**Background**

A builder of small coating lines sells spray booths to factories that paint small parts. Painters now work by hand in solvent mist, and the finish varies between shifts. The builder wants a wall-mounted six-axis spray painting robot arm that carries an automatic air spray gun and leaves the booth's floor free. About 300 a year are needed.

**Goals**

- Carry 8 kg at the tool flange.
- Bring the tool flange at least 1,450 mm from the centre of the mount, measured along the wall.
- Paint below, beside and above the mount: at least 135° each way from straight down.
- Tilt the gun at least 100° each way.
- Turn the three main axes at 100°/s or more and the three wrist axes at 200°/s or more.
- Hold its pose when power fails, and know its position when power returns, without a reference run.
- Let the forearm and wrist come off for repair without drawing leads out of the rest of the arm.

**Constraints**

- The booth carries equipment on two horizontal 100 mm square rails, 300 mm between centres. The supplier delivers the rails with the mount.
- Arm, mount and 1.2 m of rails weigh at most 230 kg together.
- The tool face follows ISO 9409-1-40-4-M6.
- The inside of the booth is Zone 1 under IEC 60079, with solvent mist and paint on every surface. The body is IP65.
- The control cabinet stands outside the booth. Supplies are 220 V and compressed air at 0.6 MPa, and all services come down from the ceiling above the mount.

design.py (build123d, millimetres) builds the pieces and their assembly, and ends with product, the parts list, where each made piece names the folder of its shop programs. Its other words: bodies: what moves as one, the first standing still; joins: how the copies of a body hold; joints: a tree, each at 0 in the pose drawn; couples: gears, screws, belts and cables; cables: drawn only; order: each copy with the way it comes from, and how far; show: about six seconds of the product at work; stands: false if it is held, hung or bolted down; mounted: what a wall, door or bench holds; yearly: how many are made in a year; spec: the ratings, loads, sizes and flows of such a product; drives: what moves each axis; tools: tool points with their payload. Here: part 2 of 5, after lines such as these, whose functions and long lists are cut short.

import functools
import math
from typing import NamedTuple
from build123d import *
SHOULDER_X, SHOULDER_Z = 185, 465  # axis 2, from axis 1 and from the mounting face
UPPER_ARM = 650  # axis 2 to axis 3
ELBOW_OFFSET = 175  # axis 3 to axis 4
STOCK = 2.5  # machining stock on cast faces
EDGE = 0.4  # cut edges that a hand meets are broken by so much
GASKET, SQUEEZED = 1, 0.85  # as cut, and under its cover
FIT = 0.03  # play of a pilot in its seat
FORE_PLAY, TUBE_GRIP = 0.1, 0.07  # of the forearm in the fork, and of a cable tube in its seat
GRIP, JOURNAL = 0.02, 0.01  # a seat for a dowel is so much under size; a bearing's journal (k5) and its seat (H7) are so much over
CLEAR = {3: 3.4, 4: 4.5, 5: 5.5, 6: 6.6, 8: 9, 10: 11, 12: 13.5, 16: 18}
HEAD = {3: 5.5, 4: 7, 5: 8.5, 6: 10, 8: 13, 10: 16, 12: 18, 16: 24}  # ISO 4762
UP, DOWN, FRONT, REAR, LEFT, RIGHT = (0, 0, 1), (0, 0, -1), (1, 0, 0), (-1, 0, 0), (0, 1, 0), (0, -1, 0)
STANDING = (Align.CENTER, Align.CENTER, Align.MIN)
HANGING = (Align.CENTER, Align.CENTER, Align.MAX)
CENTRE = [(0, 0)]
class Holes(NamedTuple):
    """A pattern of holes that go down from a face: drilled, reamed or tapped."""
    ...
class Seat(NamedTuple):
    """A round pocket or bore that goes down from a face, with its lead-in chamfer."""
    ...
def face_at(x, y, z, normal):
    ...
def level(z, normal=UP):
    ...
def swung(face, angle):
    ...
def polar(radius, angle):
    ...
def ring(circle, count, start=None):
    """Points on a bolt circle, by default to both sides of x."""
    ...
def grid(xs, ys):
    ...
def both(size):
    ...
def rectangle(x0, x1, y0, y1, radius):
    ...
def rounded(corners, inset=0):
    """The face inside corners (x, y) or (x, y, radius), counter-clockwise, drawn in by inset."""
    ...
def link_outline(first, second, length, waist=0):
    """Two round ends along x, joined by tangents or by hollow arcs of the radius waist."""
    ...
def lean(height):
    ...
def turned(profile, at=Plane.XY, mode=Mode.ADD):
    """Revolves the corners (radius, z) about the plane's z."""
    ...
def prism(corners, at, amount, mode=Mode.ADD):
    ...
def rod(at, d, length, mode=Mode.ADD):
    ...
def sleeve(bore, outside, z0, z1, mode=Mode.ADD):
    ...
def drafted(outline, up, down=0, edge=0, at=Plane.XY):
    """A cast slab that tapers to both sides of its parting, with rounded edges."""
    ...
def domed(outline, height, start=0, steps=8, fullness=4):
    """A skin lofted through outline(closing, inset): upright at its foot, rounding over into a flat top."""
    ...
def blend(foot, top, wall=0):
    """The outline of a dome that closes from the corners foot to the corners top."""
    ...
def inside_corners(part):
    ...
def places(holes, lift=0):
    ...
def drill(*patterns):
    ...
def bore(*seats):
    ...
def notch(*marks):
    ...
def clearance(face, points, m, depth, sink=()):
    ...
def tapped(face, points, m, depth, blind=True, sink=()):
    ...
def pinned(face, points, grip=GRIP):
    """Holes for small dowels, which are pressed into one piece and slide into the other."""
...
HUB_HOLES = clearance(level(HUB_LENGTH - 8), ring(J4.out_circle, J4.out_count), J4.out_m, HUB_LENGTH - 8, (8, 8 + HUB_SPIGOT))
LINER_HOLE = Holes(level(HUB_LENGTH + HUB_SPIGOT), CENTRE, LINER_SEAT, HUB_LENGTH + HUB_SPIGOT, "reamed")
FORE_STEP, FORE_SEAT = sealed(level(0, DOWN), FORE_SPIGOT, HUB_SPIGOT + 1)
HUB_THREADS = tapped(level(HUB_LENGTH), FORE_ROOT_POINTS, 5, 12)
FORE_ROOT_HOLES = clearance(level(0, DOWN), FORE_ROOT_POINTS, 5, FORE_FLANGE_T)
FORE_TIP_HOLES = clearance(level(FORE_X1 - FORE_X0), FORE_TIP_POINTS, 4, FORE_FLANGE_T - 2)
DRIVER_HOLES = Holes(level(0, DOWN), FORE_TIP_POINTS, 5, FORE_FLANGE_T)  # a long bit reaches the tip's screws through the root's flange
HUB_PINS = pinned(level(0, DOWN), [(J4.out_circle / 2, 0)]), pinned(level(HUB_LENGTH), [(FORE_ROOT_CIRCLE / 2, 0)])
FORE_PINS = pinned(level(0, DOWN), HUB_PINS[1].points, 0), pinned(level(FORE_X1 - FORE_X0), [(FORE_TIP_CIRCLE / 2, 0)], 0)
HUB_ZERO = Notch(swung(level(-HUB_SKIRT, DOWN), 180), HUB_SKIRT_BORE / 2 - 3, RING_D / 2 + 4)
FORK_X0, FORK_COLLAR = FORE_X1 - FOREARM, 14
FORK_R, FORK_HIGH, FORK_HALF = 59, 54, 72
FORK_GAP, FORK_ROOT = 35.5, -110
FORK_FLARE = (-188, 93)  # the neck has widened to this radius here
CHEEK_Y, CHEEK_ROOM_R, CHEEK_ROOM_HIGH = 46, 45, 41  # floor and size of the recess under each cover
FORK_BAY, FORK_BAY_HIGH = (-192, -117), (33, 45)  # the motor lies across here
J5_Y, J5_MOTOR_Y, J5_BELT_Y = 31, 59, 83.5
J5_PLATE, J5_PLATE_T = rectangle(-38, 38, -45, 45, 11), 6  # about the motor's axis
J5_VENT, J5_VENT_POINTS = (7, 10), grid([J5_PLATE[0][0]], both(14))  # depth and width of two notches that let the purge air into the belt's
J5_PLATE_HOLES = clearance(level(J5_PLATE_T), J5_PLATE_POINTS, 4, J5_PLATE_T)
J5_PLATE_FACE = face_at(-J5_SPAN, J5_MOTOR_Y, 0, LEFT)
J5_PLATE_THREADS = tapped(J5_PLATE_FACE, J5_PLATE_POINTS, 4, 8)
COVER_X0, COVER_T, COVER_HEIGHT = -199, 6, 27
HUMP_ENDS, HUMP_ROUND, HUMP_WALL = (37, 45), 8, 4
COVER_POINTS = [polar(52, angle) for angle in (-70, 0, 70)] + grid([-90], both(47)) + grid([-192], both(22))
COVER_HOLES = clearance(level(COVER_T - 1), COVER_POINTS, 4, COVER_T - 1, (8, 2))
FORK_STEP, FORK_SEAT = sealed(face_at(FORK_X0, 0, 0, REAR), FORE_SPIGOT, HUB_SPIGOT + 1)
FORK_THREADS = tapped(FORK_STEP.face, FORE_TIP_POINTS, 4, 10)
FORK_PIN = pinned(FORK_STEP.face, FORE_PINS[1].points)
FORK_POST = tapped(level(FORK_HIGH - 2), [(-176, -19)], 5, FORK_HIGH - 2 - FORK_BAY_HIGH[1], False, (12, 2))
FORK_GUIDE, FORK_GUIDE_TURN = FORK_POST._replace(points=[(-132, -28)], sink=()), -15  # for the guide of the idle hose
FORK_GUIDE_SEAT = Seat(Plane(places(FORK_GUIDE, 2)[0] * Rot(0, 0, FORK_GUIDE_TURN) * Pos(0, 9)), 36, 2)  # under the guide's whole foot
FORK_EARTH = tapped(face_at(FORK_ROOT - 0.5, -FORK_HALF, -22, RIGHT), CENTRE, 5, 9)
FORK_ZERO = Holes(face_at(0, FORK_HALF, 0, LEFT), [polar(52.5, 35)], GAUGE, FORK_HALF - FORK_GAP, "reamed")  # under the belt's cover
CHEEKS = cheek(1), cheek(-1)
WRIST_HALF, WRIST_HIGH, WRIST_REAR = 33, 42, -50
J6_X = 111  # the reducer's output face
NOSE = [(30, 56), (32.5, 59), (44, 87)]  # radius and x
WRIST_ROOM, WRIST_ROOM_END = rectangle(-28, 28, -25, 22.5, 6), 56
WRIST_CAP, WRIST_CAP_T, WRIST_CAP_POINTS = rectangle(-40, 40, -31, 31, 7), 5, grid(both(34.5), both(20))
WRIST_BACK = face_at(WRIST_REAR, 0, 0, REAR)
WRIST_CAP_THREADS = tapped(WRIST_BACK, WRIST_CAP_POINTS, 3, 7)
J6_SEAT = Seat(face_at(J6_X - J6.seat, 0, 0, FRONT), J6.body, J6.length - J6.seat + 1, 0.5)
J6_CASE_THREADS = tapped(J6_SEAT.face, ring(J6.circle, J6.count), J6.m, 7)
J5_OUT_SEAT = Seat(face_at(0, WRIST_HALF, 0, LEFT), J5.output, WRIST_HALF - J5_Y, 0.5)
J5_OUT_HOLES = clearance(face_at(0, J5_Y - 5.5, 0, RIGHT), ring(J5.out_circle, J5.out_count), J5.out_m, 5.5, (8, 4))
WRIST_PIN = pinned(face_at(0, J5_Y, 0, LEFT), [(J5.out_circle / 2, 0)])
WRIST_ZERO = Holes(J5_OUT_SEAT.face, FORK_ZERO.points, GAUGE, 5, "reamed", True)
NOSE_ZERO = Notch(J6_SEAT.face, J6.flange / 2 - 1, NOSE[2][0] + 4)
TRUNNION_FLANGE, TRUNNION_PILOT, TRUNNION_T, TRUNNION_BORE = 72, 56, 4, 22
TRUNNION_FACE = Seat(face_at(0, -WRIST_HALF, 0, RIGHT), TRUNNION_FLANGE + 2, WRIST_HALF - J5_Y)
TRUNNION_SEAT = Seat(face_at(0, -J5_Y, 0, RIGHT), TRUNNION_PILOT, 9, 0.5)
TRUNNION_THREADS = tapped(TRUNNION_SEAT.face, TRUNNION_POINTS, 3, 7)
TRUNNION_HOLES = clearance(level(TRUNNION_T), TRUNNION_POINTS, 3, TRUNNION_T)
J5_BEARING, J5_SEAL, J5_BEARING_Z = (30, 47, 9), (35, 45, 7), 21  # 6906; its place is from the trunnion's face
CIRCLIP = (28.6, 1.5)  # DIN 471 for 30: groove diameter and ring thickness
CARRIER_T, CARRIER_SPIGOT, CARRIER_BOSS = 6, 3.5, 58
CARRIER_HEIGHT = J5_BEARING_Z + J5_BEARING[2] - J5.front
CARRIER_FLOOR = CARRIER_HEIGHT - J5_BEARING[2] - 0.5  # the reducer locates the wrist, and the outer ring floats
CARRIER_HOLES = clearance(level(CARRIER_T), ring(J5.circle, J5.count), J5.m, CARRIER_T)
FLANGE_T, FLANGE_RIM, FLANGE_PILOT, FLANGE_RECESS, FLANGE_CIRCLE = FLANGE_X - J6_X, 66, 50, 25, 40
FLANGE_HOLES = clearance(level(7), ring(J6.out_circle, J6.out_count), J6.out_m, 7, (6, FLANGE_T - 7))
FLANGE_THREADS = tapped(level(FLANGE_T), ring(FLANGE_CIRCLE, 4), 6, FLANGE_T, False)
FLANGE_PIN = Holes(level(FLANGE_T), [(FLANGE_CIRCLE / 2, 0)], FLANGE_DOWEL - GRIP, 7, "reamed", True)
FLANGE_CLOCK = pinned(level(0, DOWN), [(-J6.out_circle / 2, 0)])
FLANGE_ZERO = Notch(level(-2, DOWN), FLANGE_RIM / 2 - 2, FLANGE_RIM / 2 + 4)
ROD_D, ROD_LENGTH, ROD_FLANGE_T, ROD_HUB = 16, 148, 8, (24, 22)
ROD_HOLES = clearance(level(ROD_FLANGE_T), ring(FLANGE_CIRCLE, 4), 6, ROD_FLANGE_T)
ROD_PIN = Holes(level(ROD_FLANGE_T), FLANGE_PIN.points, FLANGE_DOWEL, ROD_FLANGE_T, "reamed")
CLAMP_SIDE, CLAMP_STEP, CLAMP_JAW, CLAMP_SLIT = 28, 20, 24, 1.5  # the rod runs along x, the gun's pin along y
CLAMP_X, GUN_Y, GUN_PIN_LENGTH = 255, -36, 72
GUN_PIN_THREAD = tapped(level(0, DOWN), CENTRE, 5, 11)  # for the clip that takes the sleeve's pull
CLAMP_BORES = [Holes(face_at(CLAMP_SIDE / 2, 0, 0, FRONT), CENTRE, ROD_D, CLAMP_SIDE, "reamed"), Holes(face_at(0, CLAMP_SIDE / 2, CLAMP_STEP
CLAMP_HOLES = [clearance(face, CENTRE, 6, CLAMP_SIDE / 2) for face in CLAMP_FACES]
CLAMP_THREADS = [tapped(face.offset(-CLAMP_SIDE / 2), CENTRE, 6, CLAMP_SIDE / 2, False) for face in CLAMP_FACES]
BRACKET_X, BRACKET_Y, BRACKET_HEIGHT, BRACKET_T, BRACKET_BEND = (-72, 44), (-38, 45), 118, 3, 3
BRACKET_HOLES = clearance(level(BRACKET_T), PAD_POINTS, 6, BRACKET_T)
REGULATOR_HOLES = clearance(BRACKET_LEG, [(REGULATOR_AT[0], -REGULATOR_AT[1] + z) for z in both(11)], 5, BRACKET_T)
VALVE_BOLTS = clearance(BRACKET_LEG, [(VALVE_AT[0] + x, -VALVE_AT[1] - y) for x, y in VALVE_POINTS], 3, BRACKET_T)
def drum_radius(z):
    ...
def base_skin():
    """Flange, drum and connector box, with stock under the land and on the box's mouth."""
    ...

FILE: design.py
@functools.cache
def base_rooms():
    """The reducer's room above the deck."""
    inside = lambda z: (drum_radius(z) - BASE_WALL, z)
    with BuildPart() as upper:
        turned([(0, DECK_Z), (*inside(DECK_Z), 8), inside(BASE_HEIGHT + 1), (0, BASE_HEIGHT + 1)])
    with BuildPart() as lower:
        room = rounded(rectangle(BOX_X + BOX_RIM, -100, -BOX_HALF + BASE_WALL, BOX_HALF - BASE_WALL, 8))
        add(drafted(room, BASE_HEIGHT - BOX_ROOF - BASE_RELIEF - BASE_WALL, at=level(BASE_RELIEF + BASE_WALL)))
        turned([(0, 0), (drum_radius(0), 0), (drum_radius(BASE_HEIGHT), BASE_HEIGHT), (0, BASE_HEIGHT)], mode=Mode.SUBTRACT)
        under = DECK_Z - DECK
        turned([(0, -STOCK - 1), inside(-STOCK - 1), (*inside(under), 8), (DECK_BOSS_R + DECK, under, 8), (DECK_BOSS_R, DECK_BOSS_Z, 5), (0, DECK_BOSS_Z)])
        prism(rectangle(BASE_RELIEF + BASE_WALL + 2, under - 6, -50, 50, 10), face_at(-190, 0, 0, FRONT), 60)
        prism(BOX_OPENING, face_at(BOX_X - STOCK - 1, 0, BOX_Z, FRONT), BOX_RIM + 10)
        rod(places(BASE_ANCHOR, -10)[0], SCREW_BOSS, 10, Mode.SUBTRACT)
        rod(BASE_EARTH.face.offset(-14), SCREW_BOSS, 14, Mode.SUBTRACT)
    return upper.part, lower.part


def make_base():
    with BuildPart() as base:
        add(base_skin())
        add(base_rooms(), mode=Mode.SUBTRACT)
        split(bisect_by=Plane.XY)
        split(bisect_by=face_at(BOX_X, 0, 0, FRONT))
        bore(J1_SEAT, TUBE_FACE, TUBE_HOLE, J1_WEDGE_SEAT, *BASE_LEAD_INS)
        notch(BASE_ZERO)
        sleeve(BASE_O_RING[0], 2 * BASE_GROOVE_R + BASE_GROOVE[0], 0, BASE_GROOVE[1], Mode.SUBTRACT)
        drill(BASE_BOLTS, BASE_DOWELS, J1_OUT_HOLES, J1_PIN, BOX_THREADS, BASE_JACKS, BASE_EARTH, BASE_ANCHOR, J1_WEDGE_THREADS)
    return base.part


def wedge_corners(stop):
    side = [(x, struck_point(stop).Y + x * math.tan(math.radians(stop.wedge))) for x in both(stop.bar[0] / 2)]
    return [(x, -y) for x, y in side] + side[::-1]


def wedge_holes(stop):
    under = stop.bar[1] - stop.m - 1
    return clearance(level(under), grid(stop.screws, [0]), stop.m, under, (HEAD[stop.m] + 1, stop.m + 1))


def stop_wedge(stop):
    return flat_piece(wedge_corners(stop), stop.bar[1], holes=[wedge_holes(stop)])


def make_j1_stop_wedge():
    return stop_wedge(J1_STOP)


def make_j2_stop_wedge():
    return stop_wedge(J2_STOP)


def make_j3_stop_wedge():
    return stop_wedge(J3_STOP)


TUBE_LENGTH = FLOOR_Z - 4 - DECK_BOSS_Z - 2


def cable_tube_profile():
    """Pressed into the deck from below, up to its collar; the turret's lip seal runs on its top."""
    r, seat = TUBE_D / 2, (TUBE_SEAT + TUBE_GRIP) / 2
    return [(TUBE_BORE / 2, -TUBE_COLLAR_T), (TUBE_COLLAR / 2, -TUBE_COLLAR_T), (TUBE_COLLAR / 2, 0), (seat, 0), (seat, TUBE_HOLE.depth - 3), (r, TUBE_HOLE.depth), (r, TUBE_LENGTH - 3), (r - 1, TUBE_LENGTH), (TUBE_BORE / 2, TUBE_LENGTH)]


def make_cable_tube():
    with BuildPart() as tube:
        turned(cable_tube_profile())
    return tube.part


def flat_piece(corners, thickness, openings=(), holes=()):
    with BuildPart() as piece:
        prism(corners, Plane.XY, thickness)
        for opening in openings:
            prism(opening, Plane.XY, thickness, Mode.SUBTRACT)
        drill(*holes)
    return piece.part


def gasket(outline, opening, points, m):
    with BuildPart() as sheet:
        extrude(outline, GASKET, dir=UP)
        extrude(opening, GASKET, dir=UP, mode=Mode.SUBTRACT)
        drill(clearance(level(GASKET), points, m, GASKET))
    return sheet.part


def disc(radius):
    return Face(Wire.make_circle(radius))


def make_box_gasket():
    return gasket(rounded(PANEL), rounded(BOX_OPENING), BOX_POINTS, 5)


def channel(half, height, thickness, bend):
    """Section of a sheet folded up at both edges."""
    inside = half - thickness
    return [(-half, 0, bend + thickness), (half, 0, bend + thickness), (half, height), (inside, height), (inside, thickness, bend), (-inside, thickness, bend), (-inside, height), (-half, height)]


def socket_cuts():
    return [rectangle(x - SOCKET_CUT[0] / 2, x + SOCKET_CUT[0] / 2, y - SOCKET_CUT[1] / 2, y + SOCKET_CUT[1] / 2, 2) for x, y in SOCKET_POINTS]


def make_connector_plate():
    with BuildPart() as plate:
        prism(PANEL, Plane.XY, PANEL_T)
        prism(channel(EAR_Y, EAR_HEIGHT, PANEL_T, PANEL_BEND), Plane.YZ.offset(-EAR_HALF), 2 * EAR_HALF)
        for opening in socket_cuts():
            prism(opening, Plane.XY, PANEL_T, Mode.SUBTRACT)
        drill(PANEL_HOLES, PURGE_INLETS, PURGE_PORTS, SOCKET_THREADS, STANDOFF_THREADS, EARTH_BAR_THREADS, *EAR_THREADS)
    return plate.part


DUCT_HALF = EAR_Y + DUCT_T
DUCT_HOLES = [clearance(face_at(0, side * DUCT_HALF, 0, (0, side, 0)), [(x, -side * z) for x, z in DUCT_POINTS], 4, DUCT_T) for side in (1, -1)]
DUCT_OUTLET = Holes(face_at(0, -DUCT_HALF, 0, RIGHT), [DUCT_HOSE], DUCT_HOSE_D, DUCT_T)


def make_cable_duct():
    """Its front and near side."""
    with BuildPart() as duct:
        section = [(-DUCT_HALF, 0, DUCT_BEND + DUCT_T), (DUCT_HALF, 0), (DUCT_HALF, DUCT_T), (-EAR_Y, DUCT_T, DUCT_BEND), (-EAR_Y, DUCT_DEPTH), (-DUCT_HALF, DUCT_DEPTH)]
        prism(section, Plane.YZ, DUCT_LENGTH)
        cut_faces = duct.faces().filter_by(Plane.YZ) + [duct.faces().sort_by(axis)[-1] for axis in (Axis.Y, Axis.Z)]
        chamfer(cut_faces.edges(), EDGE)
        drill(DUCT_HOLES[1], DUCT_OUTLET)
    return duct.part


def make_duct_side():
    """The far side is welded on, as the duct is too deep to fold"""
    outline = [(0, DUCT_T), (DUCT_LENGTH, DUCT_T), (DUCT_LENGTH, DUCT_DEPTH), (0, DUCT_DEPTH)]
    with BuildPart() as side:
        prism(outline, Plane.XY, DUCT_T)
        chamfer(side.faces().filter_by(Plane.XY).edges(), EDGE)
        drill(clearance(level(DUCT_T), DUCT_POINTS, 4, DUCT_T))
    return side.part


BOARD_HOLES, CELL_POINTS = Holes(level(BOARD_T), BOARD_POINTS, 3.2, BOARD_T), grid(both(9), [16])  # the plus ends of two AA holders
CELL_PEGS = Holes(level(BOARD_T), [(x + u, y + v) for x, y in CELL_POINTS for u, v in ((6, -2.75), (-6, -49.25))], 2.65, BOARD_T)


def make_backup_board():
    """Keeps the six encoders counting while the cabinet and the purge are off, as an Ex ib circuit.."""
    return flat_piece(rectangle(*both(BOARD_SIZE[0] / 2), *both(BOARD_SIZE[1] / 2), 2), BOARD_T, holes=[BOARD_HOLES, CELL_PEGS])


# ================================================================ turret
def barrel_skin(at, radius, left):
    """A joint's barrel, with stock on both ends; the plane's z looks to the left."""
    ends = BARREL_END - STOCK, left + STOCK
    turned([(0, ends[0]), (radius - lean(-ends[0]), ends[0]), (radius, 0), (radius - lean(ends[1]), ends[1]), (0, ends[1])], at)


def barrel_room(at, features, bay, rim, left):
    """The cored way through a barrel: reducer, wall, motor bay and the rim for the cap."""
    y = lambda seat: seat.face.origin.Y
    flange, pilot, motor = (seat.d / 2 - STOCK for seat in (features.flange, features.pilot, features.motor_pilot))
    seat, back, floor = y(features.pilot) - STOCK, y(features.motor_pilot) - STOCK, y(features.motor_face)
    start, end = BARREL_END - STOCK - 1, left + STOCK + 1
    turned([(0, start), (flange, start), (flange, seat), (pilot, seat), (pilot, back), (motor, back), (motor, floor), (bay - 4, floor), (bay, floor + 4), (bay, left - 26), (rim, left - 18), (rim, end), (0, end)], at)


def stop_lugs(stop, corners, lugs):
    """Two ribs from the parting to the barrel's end, one at each end of the wedge's way.."""
    for side, place in lugs.items():
        outline = [(x, side * y, radius) for x, y, radius in corners]
        add(drafted(rounded(outline[::side], -lean(-ARM_Y - stop.height)), -BARREL_END - 1, at=Plane(place)))


def machine_barrel(features, left):
    for face in (features.flange.face, face_at(features.flange.face.origin.X, left, features.flange.face.origin.Z, LEFT)):
        rod(face, features.flange.d + 24, STOCK, Mode.SUBTRACT)
    bore(features.flange, features.pilot, features.motor_pilot, features.motor_face, features.motor_step)
    drill(features.case, features.motor, features.drain)
    notch(features.zero)


J2_AXIS = face_at(SHOULDER_X, 0, SHOULDER_Z, LEFT)


@functools.cache
def turret_skin():
    """Round foot, tub under the hood, neck and shoulder barrel; it parts on y = 0."""
    skirt = J1_Z + J1.seat - STOCK
    with BuildPart() as skin:
        turned([(0, skirt), (SKIRT_R, skirt), (SKIRT_R, FOOT_Z - 3), (SKIRT_R + 3, FOOT_Z), (FOOT_R, FOOT_Z), (FOOT_R, FOOT_RIM, 4), (118, FOOT_RIM), (80, FLOOR_Z), (0, FLOOR_Z)])
        prism(TUB, level(FOOT_Z + 5), TUB_TOP + STOCK - FOOT_Z - 5)
        add(drafted(rounded(NECK), -NECK_Y[0], NECK_Y[1], 14, Plane.XZ))
        barrel_skin(J2_AXIS, J2_BARREL_R, J2_CAP_Y)
        stop_lugs(J2_STOP, J2_LUG, J2_LUGS)
        for end, half in ((J1_LUG[1], J1_STOP.offset), J1_GUSSET):  # the lug of axis 1
            outline = rounded(rectangle(J1_LUG[0], end, FOOT_Z + 1, 2 * J1_STOP_Z - FOOT_Z, 4))
            add(drafted(outline, half, half, at=Plane.XZ))
    return skin.part


@functools.cache
def turret_room():
    """Gear chamber, motor bays and the cable way through the neck.."""
    with BuildPart() as room:
        prism(rectangle(30, 208, FLOOR_Z, 460, 1), Plane.XZ.offset(-NECK_Y[1]), 170)
        add(drafted(rounded(NECK, NECK_WALL), -NECK_Y[0] - NECK_WALL, NECK_Y[1] - NECK_WALL, 7, Plane.XZ), mode=Mode.INTERSECT)
        rod(J2_AXIS.offset(-130), 2 * J2_BARREL_R + 1, 260, Mode.SUBTRACT)
        prism(rectangle(60, J2_BARREL_R + 12, -32, 32, 8), Plane(Location(J2_AXIS.offset(-25)) * Rot(0, 0, 118)), 55)
        barrel_room(J2_AXIS, J2_BARREL, J2_BAY_R, J2_RIM_R, J2_CAP_Y)
        tub = extrude(level(FLOOR_Z) * rounded(TUB, TUB_WALL), TUB_TOP - FLOOR_Z - 17, dir=UP, mode=Mode.PRIVATE)
        add(split(tub, face_at(0, TURRET_GLAND.face.origin.Y + TURRET_GLAND.depth, 0, LEFT), mode=Mode.PRIVATE))
        prism(rectangle(20, 90, -86, 40, 10), level(FLOOR_Z), TUB_TOP - FLOOR_Z - 17)
        extrude(level(TUB_TOP - 20) * rounded(HOOD_FOOT, TUB_WALL), 20 + STOCK + 1, dir=UP)
        chamber, skirt = J1.body / 2 - STOCK, J1_Z + J1.seat - STOCK - 1
        turned([(0, skirt), (chamber, skirt), (chamber, CHAMBER_Z - 6), (chamber - 6, CHAMBER_Z), (TUBE_D / 2, CHAMBER_Z), (TUBE_D / 2, FLOOR_Z + 1), (0, FLOOR_Z + 1)])
    return room.part


def make_turret():
    with BuildPart() as turret:
        add(turret_skin())
        add(turret_room(), mode=Mode.SUBTRACT)
        split(bisect_by=level(J1_Z + J1.seat))
        prism(rectangle(-200, TUB_EDGE, -120, 120, 1), level(TUB_TOP), STOCK, Mode.SUBTRACT)
        prism(J1_MOTOR_POCKET, J1_MOTOR_FACE, FLOOR_Z - J1_MOTOR_Z, Mode.SUBTRACT)
        bore(J1_CASE_SEAT, J1_MOTOR_STEP, J1_MOTOR_SEAT, PINION_ROOM, TUBE_SEAL_SEAT, TUBE_WAY)
        machine_barrel(J2_BARREL, J2_CAP_Y)
        drill(J1_CASE_THREADS, J1_MOTOR_THREADS, J1_PLUGS, HOOD_THREADS, J2_CAP_THREADS, TURRET_GLAND, FOOT_THREADS, TURRET_ANCHOR, TURRET_EARTH, TURRET_ZERO)
        drill(*J1_BUMPERS, *ARM_BUMPERS)
    return turret.part


def cover(blank, holes):
    """A cast cover with its rim faced and its screw holes drilled."""
    with BuildPart() as piece:
        add(blank)
        split(bisect_by=Plane.XY)
        drill(holes)
    return piece.part


@functools.cache
def turret_hood_blank():
    with BuildPart() as hood:
        add(domed(blend(HOOD_FOOT, HOOD_TOP), HOOD_HEIGHT + STOCK - 1, 1 - STOCK))
        add(drafted(rounded(HOOD_FLANGE, -0.5), HOOD_LIP + STOCK, at=level(-STOCK)))
        add(domed(blend(HOOD_FOOT, HOOD_TOP, COVER_WALL), HOOD_HEIGHT - COVER_WALL + STOCK + 1, -STOCK - 1), mode=Mode.SUBTRACT)
    return hood.part


def make_turret_hood():
    return cover(turret_hood_blank(), HOOD_HOLES)


def make_hood_gasket():
    return gasket(rounded(HOOD_FLANGE), rounded(HOOD_FOOT, COVER_WALL), HOOD_POINTS, 6)


def round_cap(radius, height, edge, holes):
    """A cup with a rounded end and a rib inside for each screw."""
    inner, rib = radius - COVER_WALL, holes.sink[0] / 2 + 3
    with BuildPart() as room:
        turned([(0, -STOCK), (inner, -STOCK), (inner - lean(height), height - COVER_WALL, edge - COVER_WALL), (0, height - COVER_WALL)])
        for x, y in holes.points:
            at = Plane(Rot(0, 0, math.degrees(math.atan2(y, x))) * Pos(0, 0, height) * Rot(180, 0, 0))
            width = rib + lean(height)
            add(drafted(rounded(rectangle(math.hypot(x, y) - width, radius + 20, -width, width, width - 1)), height + STOCK + 1, at=at), mode=Mode.SUBTRACT)
    with BuildPart() as cap:
        turned([(0, -STOCK), (radius, -STOCK), (radius - lean(height + STOCK), height, edge), (0, height)])
        add(room.part, mode=Mode.SUBTRACT)
    return cap.part


J2_CAP_R, J3_CAP_R = J2_BARREL_R - lean(J2_CAP_Y), J3_BARREL_R - lean(J3_CAP_Y)


def shoulder_cover_blank():
    return round_cap(J2_CAP_R, J2_CAP_HEIGHT, J2_CAP_ROUND, J2_CAP_HOLES)


def make_shoulder_cover():
    return cover(shoulder_cover_blank(), J2_CAP_HOLES)


def make_shoulder_gasket():
    return gasket(disc(J2_CAP_R - 0.5), disc(J2_RIM_R), J2_CAP_POINTS, 6)


def gear_outline(teeth):
    """Involute teeth of 20 degrees, the first one on x."""
    pitch = MODULE * teeth / 2
    base, tip, root = pitch * math.cos(math.radians(20)), pitch + MODULE, pitch - 1.25 * MODULE
    involute = lambda r: math.tan(math.acos(base / r)) - math.acos(base / r)
    half = lambda r: math.degrees((math.pi * MODULE / 2 - BACKLASH) / (2 * pitch) + involute(pitch) - involute(max(r, base)))
    start, edges = max(root, base), []
    for k in range(teeth):
        at = lambda r, side, tooth=k: Vector(*polar(r, 360 * tooth / teeth + side * half(r)))
        edges += [Edge.make_line(at(root, -1), at(start, -1)), Edge.make_line(at(start, 1), at(root, 1))] if start > root else []
        edges += [Edge.make_three_point_arc(at(start, side), at(pitch, side), at(tip, side)) for side in (-1, 1)]
        edges += [Edge.make_line(at(tip, -1), at(tip, 1)), Edge.make_line(at(root, 1), at(root, -1, k + 1))]
    return Face(Wire(edges))


def cut_teeth(teeth, z0, z1):
    extrude(Face(disc(MODULE * (teeth / 2 + 3)).outer_wire(), [gear_outline(teeth).outer_wire()]).moved(Pos(0, 0, z0)), z1 - z0, dir=UP, mode=Mode.SUBTRACT)


def key_height(key):
    """How far a DIN 6885 key stands out of its shaft."""
    return 0.4 * key


def keyway(shaft, key, z0, z1):
    with Locations((0, 0, z0)):
        Box(shaft / 2 + key_height(key) + 0.3, key, z1 - z0, align=(Align.MIN, Align.CENTER, Align.MIN), mode=Mode.SUBTRACT)


# the first stage of axis 1
GEAR_FACE, GEAR_WEB, GEAR_HUB_R = (13, 33), 14, 47
PINION_LENGTH, PINION_FACE, PINION_HUB_R = 48, 24, 18
J1_INPUT_POINTS = ring(66, 6)
GEAR_HOLES = clearance(level(GEAR_WEB), J1_INPUT_POINTS, 6, GEAR_WEB)


def centre_gear_profile():
    tip, r, (z0, z1) = MODULE * (GEAR_TEETH / 2 + 1), J1.bore / 2, GEAR_FACE
    pilot = [(r, 0), ((J1.shaft + FIT) / 2, 0), ((J1.shaft + FIT) / 2, -2.5), (J1.shaft / 2 + 0.5, -3), (GEAR_HUB_R, -3)]
    return [*pilot, (GEAR_HUB_R, z0), (tip, z0), (tip, z1), (GEAR_HUB_R, z1), (GEAR_HUB_R - 5, GEAR_WEB), (r, GEAR_WEB)]


def make_centre_gear():
    with BuildPart() as gear:
        turned(centre_gear_profile())
        cut_teeth(GEAR_TEETH, *GEAR_FACE)
        drill(GEAR_HOLES)
    return gear.part


def pinion_profile():
    tip, r = MODULE * (PINION_TEETH / 2 + 1), SERVO_2000.shaft / 2
    return [(r, 0), (tip, 0), (tip, PINION_FACE), (PINION_HUB_R, PINION_FACE), (PINION_HUB_R, PINION_LENGTH), (r + 0.5, PINION_LENGTH), (r, PINION_LENGTH - 0.5)]


def make_pinion():
    with BuildPart() as pinion:
        turned(pinion_profile())
        cut_teeth(PINION_TEETH, 0, PINION_FACE)
        keyway(SERVO_2000.shaft, SERVO_2000.key, 0, PINION_LENGTH)
    return pinion.part


# ================================================================ upper arm
def arm_outline(wall):
    def outline(closing, inset):
        waist = 1 / (1 / ARM_WAIST[0] + (1 / ARM_WAIST[1] - 1 / ARM_WAIST[0]) * closing)
        return link_outline(*(r - wall - inset - ARM_ROUND * closing for r in ARM_ENDS), UPPER_ARM, waist)

    return outline


def lobes(wider=0):
    """The wedges of the shoulder and the elbow stand on them.."""
    outlines = [(rectangle(-stop.bar[0] / 2 - LOBE_ROOT, stop.bar[0] / 2 + 3, *both(wedge_corners(stop)[2][1] + 1 + wider), 3), place) for stop, place in ARM_WEDGES.items()]
    return [drafted(rounded(outline), LOBE_T, edge=2, at=Plane(place * Rot(180, 0, 0))) for outline, place in outlines]


def zero_pads():
    width, out, thick = ZERO_PAD
    return [drafted(rounded(rectangle(x - width / 2, x + width / 2, -r - out, ARM_WALL - 1 - r, 4)), thick, edge=2) for x, r in zip((0, UPPER_ARM), ARM_ENDS)]


@functools.cache
def upper_arm_skin():
    with BuildPart() as skin:
        add(domed(arm_outline(0), ARM_THICK))
        add(zero_pads())
        add(lobes())
    return skin.part


@functools.cache
def upper_arm_room():
    """Hollow from end to end, and open under each hub cap.."""
    with BuildPart() as room:
        add(domed(lambda closing, inset: arm_outline(ARM_WALL)(0.3 * closing, inset), ARM_THICK - ARM_TOP - ARM_WALL, ARM_WALL))
        for features in HUBS:
            at, r = face_at(features.seat.face.origin.X, 0, 0, UP), features.seat.d / 2 + 5
            turned([(0, 0), (r + 14, 0), (r + 14, ARM_WALL - 1), (r, HUB_THICK), (0, HUB_THICK)], at, Mode.SUBTRACT)
            rod(at.offset(HUB_THICK + 5), features.opening - 2 * STOCK, ARM_THICK - HUB_THICK - 4)
        add(zero_pads(), mode=Mode.SUBTRACT)
        add(lobes(LOBE_PAD), mode=Mode.SUBTRACT)
    return room.part

def make_upper_arm():
    with BuildPart() as arm:
        add(upper_arm_skin())
        add(upper_arm_room(), mode=Mode.SUBTRACT)
        for features in HUBS:
            bore(features.seat, features.face, features.cap)
            drill(features.pin, features.screws, features.plug, features.cap_threads)
        bore(*ARM_WEDGE_SEATS)
        drill(ARM_GLANDS, CLIP_THREADS, ARM_EARTH, *ARM_WEDGE_THREADS)
        notch(*ARM_ZEROS)
    return arm.part


def washer_ring(features, reducer):
    """Spreads the screws' preload over the cast hub.."""
    with BuildPart() as washer:
        sleeve(2 * reducer.out_circle - features.opening + 2, features.opening - 2, 0, WASHER_RING_T)
        drill(clearance(level(WASHER_RING_T), features.screws.points, reducer.out_m, WASHER_RING_T))
    return washer.part


def make_shoulder_washer_ring():
    return washer_ring(HUBS[0], J2)


def make_elbow_washer_ring():
    return washer_ring(HUBS[1], J3)


def hub_cap_holes(features):
    return clearance(level(ARM_CAP_T), features.cap_threads.points, 4, ARM_CAP_T)


def hub_cap(features):
    with BuildPart() as cap:
        rod(Plane.XY, features.cap.d - 1, ARM_CAP_T)
        drill(hub_cap_holes(features))
    return cap.part


def make_shoulder_hub_cap():
    return hub_cap(HUBS[0])


def make_elbow_hub_cap():
    return hub_cap(HUBS[1])


def hub_gasket(features):
    return gasket(disc((features.cap.d - 1) / 2), disc(features.opening / 2), features.cap_threads.points, 4)


def make_shoulder_hub_gasket():
    return hub_gasket(HUBS[0])


def make_elbow_hub_gasket():
    return hub_gasket(HUBS[1])


# ================================================================ elbow
J3_AXIS = face_at(0, 0, 0, LEFT)
J4_AXIS = face_at(0, 0, ELBOW_OFFSET, FRONT)


@functools.cache
def elbow_skin():
    """Barrel, web and the housing of axis 4; it parts on y = 0."""
    front = J4_X - J4.seat + STOCK
    with BuildPart() as skin:
        add(drafted(rounded(ELBOW), ELBOW_HALF, ELBOW_HALF, ELBOW_ROUND, Plane.XZ))
        split(bisect_by=face_at(ELBOW_REAR - STOCK, 0, 0, FRONT))
        barrel_skin(J3_AXIS, J3_BARREL_R, J3_CAP_Y)
        rod(J4_AXIS.offset(60), RING_D, front - 60)
        add(drafted(rounded(rectangle(*PAD, PAD_Z - 20, PAD_Z + STOCK, 3)), PAD_HALF, PAD_HALF, at=Plane.XZ))
        add(drafted(disc(GLAND_BOSS[0] / 2), GLAND_BOSS[1] + 8, edge=2, at=face_at(GLAND_X, 8 - ELBOW_HALF, GLAND_Z, RIGHT)))
        stop_lugs(J3_STOP, J3_LUG, J3_LUGS)
    return skin.part


@functools.cache
def elbow_room():
    """The two motor bays and the way between them.."""
    with BuildPart() as room:
        extrude(Plane.XZ * rounded(ELBOW_ROOM), ELBOW_ROOM_HALF, both=True)
        fillet(room.faces().filter_by(Plane.XZ).edges(), 7)
        prism([(-42, 35, 8), (64, 20, 8), (74, 85, 8), (-42, 85, 8)], Plane.XZ.offset(-52), 52 - J3_MOTOR_Y - 2)
        barrel_room(J3_AXIS, J3_BARREL, J3_BAY_R, J3_RIM_R, J3_CAP_Y)
        for place in places(J3_BARREL.motor, -CLAMP_RECESS[1]):
            rod(place, CLAMP_RECESS[0], CLAMP_RECESS[1] + STOCK + 1)
        for place in places(J3_CLAMP_HOLES):
            rod(place, CLAMP_RECESS[0], J3_CAP_Y + STOCK + 1 - J3_CLAMP_HOLES.face.origin.Y)
        rod(J4_AXIS.offset(60), J4.body - 2 * STOCK, J4_X - J4.seat + STOCK + 1 - 60)
        prism(ELBOW_WINDOW, face_at(ELBOW_REAR - STOCK - 1, 0, 0, FRONT), 30)
    return room.part


ELBOW_SEAT_EDGE = 54  # the rear face is milled down to here, just clear of the barrel


def make_elbow_housing():
    with BuildPart() as elbow:
        add(elbow_skin())
        add(elbow_room(), mode=Mode.SUBTRACT)
        split(bisect_by=J4_SEAT.face, keep=Keep.BOTTOM)
        split(bisect_by=level(PAD_Z), keep=Keep.BOTTOM)
        prism(rectangle(ELBOW_SEAT_EDGE, 260, -80, 80, 1), ELBOW_BACK, STOCK, Mode.SUBTRACT)
        machine_barrel(J3_BARREL, J3_CAP_Y)
        bore(J4_SEAT)
        drill(J3_CAP_THREADS, J4_CASE_THREADS, J4_PLATE_THREADS, ELBOW_CAP_THREADS, ELBOW_GLAND, PAD_THREADS, LEAD_GLAND)
        drill(J4_PLATE_PINS, ELBOW_EARTH, BONDING_THREAD, ELBOW_POST, GUARD_THREADS, J3_CLAMP_HOLES, *ELBOW_BUMPERS)
        notch(ELBOW_ZERO)
    return elbow.part


def elbow_side_cover_blank():
    return round_cap(J3_CAP_R, J3_CAP_HEIGHT, J3_CAP_ROUND, J3_CAP_HOLES)


def make_elbow_side_cover():
    return cover(elbow_side_cover_blank(), J3_CAP_HOLES)


def make_elbow_side_gasket():
    return gasket(disc(J3_CAP_R - 0.5), disc(J3_RIM_R), J3_CAP_POINTS, 4)


def elbow_cap_corners(inward):
    """An outline at each corner that takes in its screw."""
    middle = (ELBOW_CAP_FOOT[0][0] + ELBOW_CAP_FOOT[1][0]) / 2
    return [rectangle(*sorted((x + math.copysign(30, x - middle), x - math.copysign(inward, x - middle))), *sorted((y + math.copysign(30, y), y - math.copysign(inward, y))), inward - 1) for x, y in ELBOW_CAP_POINTS]


@functools.cache
def elbow_rear_cover_blank():
    with BuildPart() as room:
        add(domed(blend(ELBOW_CAP_FOOT, ELBOW_CAP_TOP, COVER_WALL), ELBOW_CAP_HEIGHT - COVER_WALL + STOCK + 1, -STOCK - 1, **ELBOW_CAP_DOME))
        for rib in elbow_cap_corners(13):
            add(drafted(rounded(rib), ELBOW_CAP_HEIGHT + STOCK + 2, at=level(ELBOW_CAP_HEIGHT, DOWN)), mode=Mode.SUBTRACT)
    with BuildPart() as cap:
        add(domed(blend(ELBOW_CAP_FOOT, ELBOW_CAP_TOP), ELBOW_CAP_HEIGHT + STOCK, -STOCK, **ELBOW_CAP_DOME))
        add(room.part, mode=Mode.SUBTRACT)
        for notch in elbow_cap_corners(8):
            add(drafted(rounded(notch), ELBOW_CAP_HEIGHT - ELBOW_CAP_LEDGE, at=level(ELBOW_CAP_HEIGHT, DOWN)), mode=Mode.SUBTRACT)
    return cap.part


def make_elbow_rear_cover():
    return cover(elbow_rear_cover_blank(), ELBOW_CAP_HOLES)


def make_elbow_rear_gasket():
    with BuildSketch() as opening:
        add(rounded(ELBOW_CAP_FOOT, COVER_WALL + 1))
        add([rounded(rib, 2) for rib in elbow_cap_corners(13)], mode=Mode.SUBTRACT)
    return gasket(rounded(ELBOW_CAP_FOOT, 0.5), opening.face(), ELBOW_CAP_POINTS, 5)


def motor_slots(x, servo, thickness):
    """Slots for a motor's pilot and screws, along the belt."""
    with BuildSketch() as slots:
        with Locations((x, 0)):
            SlotCenterToCenter(2 * TENSION, servo.pilot + 0.5)
            with Locations(*ring(servo.circle, 4)):
                SlotCenterToCenter(2 * TENSION, CLEAR[servo.m])
    extrude(slots.sketch, thickness, dir=UP, mode=Mode.SUBTRACT)


def make_j4_motor_plate():
    with BuildPart() as plate:
        prism(J4_PLATE, Plane.XY, J4_PLATE_T)
        motor_slots(J4_MOTOR_Z, SERVO_400, J4_PLATE_T)
        bore(J4_BEARING_SEAT, J4_BEARING_LIP)
        drill(J4_PLATE_HOLES, J4_PLATE_PIN_HOLES, *COUPLING_HOLES)
    return plate.part


def j4_drive_shaft_profile():
    r, pilot, rim, journal = J4_SHAFT_BORE / 2, (J4.shaft + FIT) / 2, J4_SHAFT_FLANGE / 2, (J4_BEARING[0] + JOURNAL) / 2
    flange = [(r, 0), (pilot, 0), (pilot, -1.5), (pilot + 0.5, -2), (rim, -2), (rim, J4_SHAFT_FLANGE_T), (J4_SHAFT_D / 2, J4_SHAFT_FLANGE_T)]
    end = J4_SHAFT_STEP + J4_BEARING[2]
    pulley_seat = spigot(J4_BEARING[0], end + 1, J4_SHAFT_LENGTH - end - 1)
    return [*flange, (J4_SHAFT_D / 2, J4_SHAFT_STEP), (journal, J4_SHAFT_STEP), (journal, end), *pulley_seat, (r, J4_SHAFT_LENGTH)]


def make_j4_drive_shaft():
    """Carries the belt's drive from its keyed pulley at the rear of the elbow to the reducer.."""
    with BuildPart() as shaft:
        turned(j4_drive_shaft_profile())
        notch(J4_KEYWAY)
        drill(J4_SHAFT_HOLES)
    return shaft.part


def guard_outline(wall=0, start=0):
    """Corners of the guard's inside, or of its outside a wall further out, from start to its end."""
    (bell, deep), slope = GUARD_BELL, math.tan(math.radians(GUARD_DRAFT))
    wide, narrow, shoulder = bell / 2 + wall, GUARD_BORE / 2 + wall, deep + wall * math.tan(math.radians(45 / 2))
    neck = shoulder + wide - narrow
    cone = [(wide, shoulder, GUARD_ROUND + wall), (narrow + slope * (GUARD_LENGTH - neck), neck, GUARD_ROUND + GUARD_WALL - wall)]
    return [(0, start), (wide + slope * (shoulder - start), start), *cone, (narrow, GUARD_LENGTH), (0, GUARD_LENGTH)]


def make_j4_shaft_guard():
    """Keeps the harness off the shaft, from the reducer to the motor plate.."""
    (foot, lift), (x, y), (reach, apart, height) = GUARD_FOOT, GUARD_POINTS[-1], SADDLE
    with BuildPart() as guard:
        prism(rectangle(*both(x + GUARD_RIM), *both(y + GUARD_RIM), GUARD_RIM), level(lift), GUARD_SEAT - lift)
        for place in places(GUARD_HOLES, -GUARD_SEAT):
            rod(place, foot, lift)
        turned(guard_outline(GUARD_WALL, lift))
        with BuildSketch(swung(level(lift), SADDLE_ANGLE)) as ribs:
            with Locations(*grid([reach / 2], both(apart))):
                SlotOverall(reach, GUARD_WALL + 0.3)
        extrude(ribs.sketch, height - lift, taper=GUARD_DRAFT)
        fillet(inside_corners(guard.part), GUARD_ROUND)
        turned(guard_outline(), mode=Mode.SUBTRACT)
        drill(GUARD_HOLES)
    return guard.part


def cable_liner_profile():
    """Both mouths are chamfered for the leads.."""
    seat, r = (LINER_SEAT + TUBE_GRIP) / 2, LINER_BORE / 2
    outside = [(LINER_D / 2, -LINER_LENGTH), (LINER_D / 2, 0), (seat, 0), (seat, HUB_LENGTH - 1.5), (seat - 0.2, HUB_LENGTH)]
    return [(r, 1.5 - LINER_LENGTH), (r + 1, -LINER_LENGTH), *outside, (r + 0.5, HUB_LENGTH), (r, HUB_LENGTH - 1.5)]


def make_cable_liner():
    with BuildPart() as liner:
        turned(cable_liner_profile())
    return liner.part


def make_valve_bracket():
    (y0, y1), t = BRACKET_Y, BRACKET_T
    with BuildPart() as bracket:
        section = [(y0, 0), (y1, 0, BRACKET_BEND + t), (y1, BRACKET_HEIGHT), (y1 - t, BRACKET_HEIGHT), (y1 - t, t, BRACKET_BEND), (y0, t)]
        prism(section, Plane.YZ.offset(BRACKET_X[0]), BRACKET_X[1] - BRACKET_X[0])
        drill(BRACKET_HOLES, REGULATOR_HOLES, VALVE_BOLTS)
    return bracket.part


# ================================================================ forearm
def spigot(d, z, height, play=FIT):
    """Corners of a pilot that stands up from z, with its lead-in."""
    r = (d - play) / 2
    return [(r, z), (r, z + height - math.copysign(0.5, height)), (r - 0.5, z + height)]


def recess(d, z, depth):
    """Corners of a seat that opens downward from its floor at z, with its lead-in."""
    return [(d / 2, z), (d / 2, z - depth + 0.5), (d / 2 + 0.5, z - depth)]


def forearm_hub_profile():
    rim, skirt = RING_D / 2, HUB_SKIRT_BORE / 2
    under = [(0, 0), *recess(J4.output, 0, 2), (skirt, -2), (skirt, -HUB_SKIRT), (rim, -HUB_SKIRT)]
    return [*under, (rim, HUB_LENGTH - 1), (rim - 1, HUB_LENGTH), *spigot(FORE_SPIGOT, HUB_LENGTH, HUB_SPIGOT), (0, HUB_LENGTH + HUB_SPIGOT)]


def make_forearm_hub():
    with BuildPart() as piece:
        turned(forearm_hub_profile())
        drill(HUB_HOLES, HUB_THREADS, LINER_HOLE, *HUB_PINS)
        notch(HUB_ZERO)
    return piece.part


def forearm_tube_profile():
    r, length, t = FORE_BORE / 2, FORE_X1 - FORE_X0, FORE_FLANGE_T
    root = [(r, 0), (RING_D / 2 - 1, 0), (RING_D / 2, 1), (RING_D / 2, t - EDGE), (RING_D / 2 - EDGE, t), (FORE_D[0] / 2, t)]
    neck, back = NECK_D / 2, length - t + 2
    rim = [(neck - EDGE, back), (neck, back + EDGE), (neck, length - EDGE), (neck - EDGE, length)]
    tip = [(FORE_D[1] / 2, back), *rim, *spigot(FORE_SPIGOT, length, HUB_SPIGOT, FORE_PLAY), (r, length + HUB_SPIGOT)]
    return root + tip


def make_forearm_tube():
    with BuildPart() as tube:
        turned(forearm_tube_profile())
        bore(FORE_STEP, FORE_SEAT)
        drill(FORE_ROOT_HOLES, FORE_TIP_HOLES, DRIVER_HOLES, *FORE_PINS)
    return tube.part


def keyhole(radius, high, start, corner):
    """The fork seen from the side: straight from start, round about the wrist centre."""
    with BuildSketch() as outline:
        Circle(radius)
        with Locations((start / 2, 0)):
            Rectangle(-start, 2 * high)
        fillet(outline.vertices().group_by(Axis.X)[1], 30)
        fillet(outline.vertices().group_by(Axis.X)[0], corner)
    return outline.face()


J4_LINE = face_at(0, 0, 0, FRONT)


@functools.cache
def fork_skin():
    """A round collar that flares into two cheeks; it parts on y = 0."""
    collar, (flared, radius) = FORK_X0 + FORK_COLLAR, FORK_FLARE
    with BuildPart() as skin:
        add(drafted(keyhole(FORK_R, FORK_HIGH, FORK_X0 - 10, 5), FORK_HALF + STOCK, FORK_HALF + STOCK, at=Plane.XZ))
        turned([(0, collar - 4), (50, collar - 4), (50, collar + 2, 3), (78, collar + 17, 12), (radius, flared, 20), (radius + 5, 80), (0, 80)], J4_LINE, Mode.INTERSECT)
        turned([(0, FORK_X0 - STOCK), (NECK_D / 2, FORK_X0 - STOCK), (NECK_D / 2, collar, 3), (40, collar + 3), (0, collar + 3)], J4_LINE)
        for side in (1, -1):  # recess under each cover
            recess_outline = keyhole(CHEEK_ROOM_R + 1, CHEEK_ROOM_HIGH, FORK_ROOT + 6, 10)
            add(drafted(recess_outline, FORK_HALF + STOCK + 1 - CHEEK_Y, edge=3, at=face_at(0, side * (FORK_HALF + STOCK + 1), 0, (0, -side, 0))), mode=Mode.SUBTRACT)
    return skin.part


@functools.cache
def fork_rooms():
    """The gap between the cheeks; the motor bay with the way in from the neck."""
    with BuildPart() as gap:
        prism(rectangle(FORK_ROOT, 90, -FORK_GAP, FORK_GAP, 8), level(-70), 140)
    with BuildPart() as bay:
        extrude(Plane.XZ * rounded(rectangle(FORK_BAY[0] + 6, FORK_BAY[1], *both(FORK_BAY_HIGH[0]), 5)), FORK_HALF + STOCK + 1, both=True)
        extrude(Plane.XZ * rounded(rectangle(*FORK_BAY, *both(FORK_BAY_HIGH[1]), 10)), 47, both=True)
        rod(J4_LINE.offset(FORK_X0 - STOCK - 1), FORE_SPIGOT - 2 * STOCK, 56)
    return gap.part, bay.part


def make_wrist_fork():
    with BuildPart() as fork:
        add(fork_skin())
        add(fork_rooms(), mode=Mode.SUBTRACT)
        split(bisect_by=FORK_STEP.face, keep=Keep.BOTTOM)
        for features in CHEEKS:
            split(bisect_by=features.pocket.face, keep=Keep.BOTTOM)
            bore(features.pocket, features.pilot)
            drill(features.case, features.cover)
        extrude(J5_PLATE_FACE * rounded(J5_PLATE, -0.5), FORK_HALF - J5_MOTOR_Y, dir=LEFT, mode=Mode.SUBTRACT)
        bore(FORK_STEP, FORK_SEAT, FORK_GUIDE_SEAT)
        drill(FORK_THREADS, J5_PLATE_THREADS, FORK_PIN, FORK_POST, FORK_GUIDE, FORK_EARTH, FORK_ZERO)
    return fork.part


def fork_cover_outline():
    return keyhole(FORK_R - lean(FORK_HALF), FORK_HIGH - lean(FORK_HALF), COVER_X0, 30)


def hump_outline(wall):
    return lambda closing, inset: Pos(-J5_SPAN, 0) * link_outline(*(r - wall - inset - HUMP_ROUND * closing for r in HUMP_ENDS), J5_SPAN)


@functools.cache
def fork_cover_blank():
    with BuildPart() as lid:
        add(drafted(fork_cover_outline(), COVER_T + STOCK, edge=2, at=level(-STOCK)))
        add(domed(hump_outline(0), COVER_HEIGHT - 1, 1, 6))
        add(domed(hump_outline(HUMP_WALL), COVER_HEIGHT - HUMP_WALL + STOCK + 1, -STOCK - 1, 6), mode=Mode.SUBTRACT)
    return lid.part


def make_fork_cover():
    return cover(fork_cover_blank(), COVER_HOLES)


def make_fork_gasket():
    return gasket(fork_cover_outline(), hump_outline(HUMP_WALL)(0, 0), COVER_POINTS, 4)


def make_j5_motor_plate():
    with BuildPart() as plate:
        prism(J5_PLATE, Plane.XY, J5_PLATE_T)
        motor_slots(0, SERVO_200, J5_PLATE_T)
        with BuildSketch() as vents:
            with Locations(*J5_VENT_POINTS):
                SlotOverall(2 * J5_VENT[0], J5_VENT[1])
        extrude(vents.sketch, J5_PLATE_T, dir=UP, mode=Mode.SUBTRACT)
        drill(J5_PLATE_HOLES)
    return plate.part


def bearing_carrier_profile():
    """Seal and bearing go in from the outer side.."""
    bearing, seal, floor = (J5_BEARING[1] + JOURNAL) / 2, J5_SEAL[1] / 2, CARRIER_FLOOR
    inside = [(bearing + 0.5, CARRIER_HEIGHT), (bearing, CARRIER_HEIGHT - 0.5), (bearing, floor), (seal, floor), (seal, floor - J5_SEAL[2] - 1), (seal - 3, floor - J5_SEAL[2] - 1), (seal - 3, -CARRIER_SPIGOT)]
    return [*spigot(J5.body, 0, -CARRIER_SPIGOT)[::-1], (J5.flange / 2, 0), (J5.flange / 2, CARRIER_T), (CARRIER_BOSS / 2, CARRIER_T), (CARRIER_BOSS / 2, CARRIER_HEIGHT), *inside]


def make_bearing_carrier():
    with BuildPart() as carrier:
        turned(bearing_carrier_profile())
        drill(CARRIER_HOLES)
    return carrier.part


# ================================================================ wrist and tool
@functools.cache
def wrist_skin():
    """A block between the cheeks with a round nose; it parts on y = 0."""
    front = J6_X - J6.seat + STOCK
    with BuildPart() as skin:
        add(drafted(rounded([(-70, -WRIST_HIGH, 8), (45, -WRIST_HIGH, 30), (78, -28, 8), (78, 28, 8), (45, WRIST_HIGH, 30), (-70, WRIST_HIGH, 8)]), WRIST_HALF, WRIST_HALF, 4, Plane.XZ))
        split(bisect_by=face_at(WRIST_REAR - STOCK, 0, 0, FRONT))
        turned([(0, NOSE[0][1]), NOSE[0], (*NOSE[1], 6), (*NOSE[2], 15), (NOSE[2][0], front), (0, front)], J4_LINE)
    return skin.part


@functools.cache
def wrist_room():
    with BuildPart() as room:
        prism(WRIST_ROOM, WRIST_BACK.offset(STOCK + 1), WRIST_REAR - STOCK - 1 - WRIST_ROOM_END)
        rod(J4_LINE.offset(WRIST_ROOM_END - 4), J6.body - 2 * STOCK - 2, J6_X - J6.seat + STOCK + 5 - WRIST_ROOM_END)
    return room.part


def make_wrist_body():
    with BuildPart() as wrist:
        add(wrist_skin())
        add(wrist_room(), mode=Mode.SUBTRACT)
        split(bisect_by=J6_SEAT.face, keep=Keep.BOTTOM)
        split(bisect_by=WRIST_BACK, keep=Keep.BOTTOM)
        bore(J6_SEAT, J5_OUT_SEAT, TRUNNION_FACE, TRUNNION_SEAT)
        drill(J6_CASE_THREADS, J5_OUT_HOLES, TRUNNION_THREADS, WRIST_CAP_THREADS, WRIST_PIN, WRIST_ZERO)
        notch(NOSE_ZERO)
    return wrist.part


WRIST_CAP_HOLES = clearance(level(WRIST_CAP_T), WRIST_CAP_POINTS, 3, WRIST_CAP_T)


def make_wrist_cap():
    return flat_piece(WRIST_CAP, WRIST_CAP_T, holes=[WRIST_CAP_HOLES])


def make_wrist_gasket():
    return gasket(rounded(WRIST_CAP), rounded(WRIST_ROOM), WRIST_CAP_POINTS, 3)


GROOVE_Z = J5_BEARING_Z + J5_BEARING[2]
TRUNNION_END = GROOVE_Z + 4


def trunnion_profile():
    """Hollow for the leads of axis 6.."""
    r, seal, journal, end = TRUNNION_BORE / 2, J5_SEAL[0] / 2, (J5_BEARING[0] + JOURNAL) / 2, TRUNNION_END
    flange = [(r, -1), (r + 2, -3), *spigot(TRUNNION_PILOT, 0, -3)[::-1], (TRUNNION_FLANGE / 2, 0), (TRUNNION_FLANGE / 2, TRUNNION_T), (seal, TRUNNION_T)]
    return [*flange, (seal, J5_BEARING_Z - 1), (seal - 0.5, J5_BEARING_Z), (journal, J5_BEARING_Z), (journal, end - 0.5), (journal - 0.5, end), (r, end)]


CIRCLIP_GROOVE = [(CIRCLIP[0] / 2, GROOVE_Z), (J5_BEARING[0], GROOVE_Z), (J5_BEARING[0], GROOVE_Z + CIRCLIP[1] + 0.1), (CIRCLIP[0] / 2, GROOVE_Z + CIRCLIP[1] + 0.1)]


def make_trunnion():
    with BuildPart() as trunnion:
        turned(trunnion_profile())
        turned(CIRCLIP_GROOVE, mode=Mode.SUBTRACT)
        drill(TRUNNION_HOLES)
    return trunnion.part


def tool_flange_profile():
    r, rim = FLANGE_RECESS / 2, FLANGE_RIM / 2
    return [(0, 0), *recess(J6.output, 0, 2), (rim, -2), (rim, 7), *spigot(FLANGE_PILOT, 7, FLANGE_T - 7), (r + 0.5, FLANGE_T), (r, FLANGE_T - 0.5), (r, FLANGE_T - 5), (0, FLANGE_T - 5)]


def make_tool_flange():
    with BuildPart() as flange:
        turned(tool_flange_profile())
        drill(FLANGE_HOLES, FLANGE_THREADS, FLANGE_PIN, FLANGE_CLOCK)
        notch(FLANGE_ZERO)
    return flange.part


def rod_flange_profile():
    """The rod is welded into its hub.."""
    rim, r, (hub_d, top) = FLANGE_PILOT / 2 + 2, ROD_D / 2, ROD_HUB
    outside = [*spigot(FLANGE_RECESS, 0, -4)[::-1], (rim, 0), (rim, ROD_FLANGE_T), (hub_d / 2, ROD_FLANGE_T), (hub_d / 2, top)]
    return [(r - 1, -4), *outside, (r + 0.5, top), (r, top - 0.5), (r, 0), (r - 1, 0)]


def make_rod_flange():
    with BuildPart() as piece:
        turned(rod_flange_profile())
        drill(ROD_HOLES, ROD_PIN)
    return piece.part


def rod_profile(length):
    r = (ROD_D - FIT) / 2
    return [(0, 0), (r - 0.5, 0), (r, 0.5), (r, length - 0.5), (r - 0.5, length), (0, length)]


def make_gun_rod():
    with BuildPart() as piece:
        turned(rod_profile(ROD_LENGTH))
    return piece.part


def make_gun_pin():
    with BuildPart() as pin:
        turned(rod_profile(GUN_PIN_LENGTH))
        drill(GUN_PIN_THREAD)
    return pin.part

def make_cross_clamp():
    """Each end is slit, and a screw draws it shut on its rod."""
    with BuildPart() as clamp:
        with Locations((0, 0, -CLAMP_JAW)):
            Box(CLAMP_SIDE, CLAMP_SIDE, CLAMP_STEP + 2 * CLAMP_JAW, align=STANDING)
        drill(*CLAMP_BORES, *CLAMP_HOLES, *CLAMP_THREADS)
        Box(CLAMP_SIDE, CLAMP_SLIT, CLAMP_JAW, align=HANGING, mode=Mode.SUBTRACT)
        with Locations((0, 0, CLAMP_STEP)):
            Box(CLAMP_SLIT, CLAMP_SIDE, CLAMP_JAW, align=STANDING, mode=Mode.SUBTRACT)
    return clamp.part


# ================================================================ bought drives
def key_on(shaft, key, z0, z1):
    with Locations((0, 0, z0)):
        Box(shaft / 2 + key_height(key), key - FIT, z1 - z0, align=(Align.MIN, Align.CENTER, Align.MIN))


def servo_half(servo):
    """Half the width of the eight-sided body, which lets a driver pass to the flange."""
    return min(servo.flange, servo.circle - HEAD[servo.m] - 1) / 2


def servo_body(servo, z0, z1):
    with BuildSketch(Plane.XY.offset(z0)) as section:
        RegularPolygon(servo_half(servo), 8, major_radius=False, rotation=22.5)
    extrude(section.sketch, z1 - z0)


def servo_holes(servo):
    points = ring(servo.circle, 4)
    return tapped(level(0), points, servo.m, servo.plate, False) if servo.tapped else clearance(level(0), points, servo.m, servo.plate)


def plug_mouth(servo, side):
    """Where the power lead (side 1) or the encoder lead (-1) leaves its plug; z looks along the lead."""
    y = side * (servo.plug / 2 + 0.5)
    if servo.rear_plugs:
        return face_at(0, y, -servo.length - servo.plug / 2 - 1, FRONT)
    return face_at(servo_half(servo) + servo.plug / 2 + 1, y, -(servo.stator if side > 0 else servo.brake) + 1.2 * servo.plug, UP)


def servo_plug(servo, side):
    mouth = plug_mouth(servo, side)
    length, foot = (1.2 if side > 0 or servo.rear_plugs else 2.4) * servo.plug, servo.plug / 2 + 2 + (side < 0 and not servo.rear_plugs) * 0.1 * servo.flange
    rod(mouth.offset(-length), servo.plug, length)
    with Locations(Location(mouth.offset(-length))):
        Box(foot, servo.plug - 1, servo.plug, align=(Align.MIN if servo.rear_plugs else Align.MAX, Align.CENTER, Align.MIN))


def make_servo_stator(servo):
    with BuildPart() as stator:
        with BuildSketch(Plane.XY.offset(-servo.plate)) as flange:
            Rectangle(servo.flange, servo.flange)
            Circle(servo.corner / 2, mode=Mode.INTERSECT)
        extrude(flange.sketch, servo.plate)
        servo_body(servo, -servo.stator, -servo.plate)
        rod(Plane.XY, servo.pilot - FIT, servo.spigot)
        if not servo.rear_plugs:
            servo_plug(servo, 1)
        rod(level(-servo.stator), servo.shaft + 4.1, servo.stator + servo.spigot, Mode.SUBTRACT)
        rod(level(-servo.stator), servo.flange / 2 + 1, servo.stator - 2 * servo.plate, Mode.SUBTRACT)
        drill(servo_holes(servo))
    return stator.part


def shaft_thread(servo):
    return tapped(level(servo.reach), CENTRE, 6, 18)


def make_servo_rotor(servo):
    shoulder = servo.spigot + 2
    with BuildPart() as rotor:
        r, journal, core = (servo.shaft - FIT) / 2, servo.shaft / 2 + 2, servo.flange / 4
        magnets = [(journal, 0.1 - servo.stator), (core, 0.1 - servo.stator), (core, -2 * servo.plate - 0.1), (journal, -2 * servo.plate - 0.1)]
        turned([(0, 1 - servo.brake), (journal, 1 - servo.brake), *magnets, (journal, shoulder), (r, shoulder), (r, servo.reach - 0.5), (r - 0.5, servo.reach), (0, servo.reach)])
        key_on(servo.shaft, servo.key, shoulder + 3, servo.reach - 2)
        if servo is SERVO_2000:
            drill(shaft_thread(servo))
    return rotor.part


def make_servo_brake(servo):
    with BuildPart() as brake:
        servo_body(servo, -servo.brake, -servo.stator)
        rod(level(-servo.brake), servo.shaft + 4.1, servo.brake - servo.stator, Mode.SUBTRACT)
    return brake.part


def make_servo_encoder(servo):
    with BuildPart() as encoder:
        turned([(0, -servo.length), (0.4 * servo.flange, -servo.length, 3), (0.4 * servo.flange, -servo.brake), (0, -servo.brake)])
        for side in (1, -1)[not servo.rear_plugs :]:
            servo_plug(servo, side)
    return encoder.part


CYCLOIDAL, HOLLOW = (J1, J2, J3), (J1, J4)
INPUT_THREADS = {J1: tapped(level(J1.end), J1_INPUT_POINTS, 6, 13), J4: tapped(level(J4.end), J4_INPUT_POINTS, 3, 7)}
INPUT_KEYS = {J2: SERVO_2000.key, J3: SERVO_750.key, J5: SERVO_200.key, J6: SERVO_100.key}
J6_MOTOR_THREADS = tapped(level(J6.length), ring(SERVO_100.circle, 4), SERVO_100.m, 7)


def case_holes(reducer):
    """Their screws go in from the output side, but for axis 5."""
    face = level(reducer.seat) if reducer is J5 else level(reducer.front, DOWN)
    return clearance(face, ring(reducer.circle, reducer.count), reducer.m, reducer.seat - reducer.front)


def output_threads(reducer):
    return tapped(level(0, DOWN), ring(reducer.out_circle, reducer.out_count), reducer.out_m, 2 * reducer.out_m + 1)


def output_length(reducer):
    return reducer.front + 6


def make_reducer_case(reducer):
    body, inner, hub = (reducer.body - FIT) / 2, output_length(reducer) + 0.1, reducer.shaft / 2 + 0.05
    with BuildPart() as case:
        inside = [(hub, reducer.length), (hub, inner), (reducer.output / 2 + 0.05, inner), (reducer.output / 2 + 0.05, reducer.nose)]
        flange = [(body, reducer.front), (reducer.flange / 2, reducer.front), (reducer.flange / 2, reducer.seat), (body, reducer.seat)]
        turned([*inside, (body, reducer.nose), *flange, (body, reducer.length - 1), (body - 1, reducer.length)])
        if reducer in CYCLOIDAL:
            sleeve(reducer.body - 2 * O_GROOVE, reducer.flange, reducer.seat + O_STEP - O_WIDTH / 2, reducer.seat + O_STEP + O_WIDTH / 2, Mode.SUBTRACT)
        if reducer is J6:
            bore(Seat(level(J6.length), SERVO_100.pilot, SERVO_100.spigot + 0.5, 0.3))
            drill(J6_MOTOR_THREADS)
        drill(case_holes(reducer))
    return case.part


def make_reducer_output(reducer):
    r, length = (reducer.output - FIT) / 2, output_length(reducer)
    way = reducer.bore / 2 if reducer in HOLLOW else 3 * (reducer in CYCLOIDAL)
    with BuildPart() as output:
        turned([(way, 0), (r - 0.5, 0), (r, 0.5), (r, length), (way, length)])
        drill(output_threads(reducer))
        if reducer in CYCLOIDAL:
            drill(J1_PIN._replace(face=level(0, DOWN), points=[(reducer.out_circle / 2, 0)], d=DOWEL))
        else:
            drill(pinned(level(0, DOWN), [(reducer.out_circle / 2, 0)], 0))
    return output.part
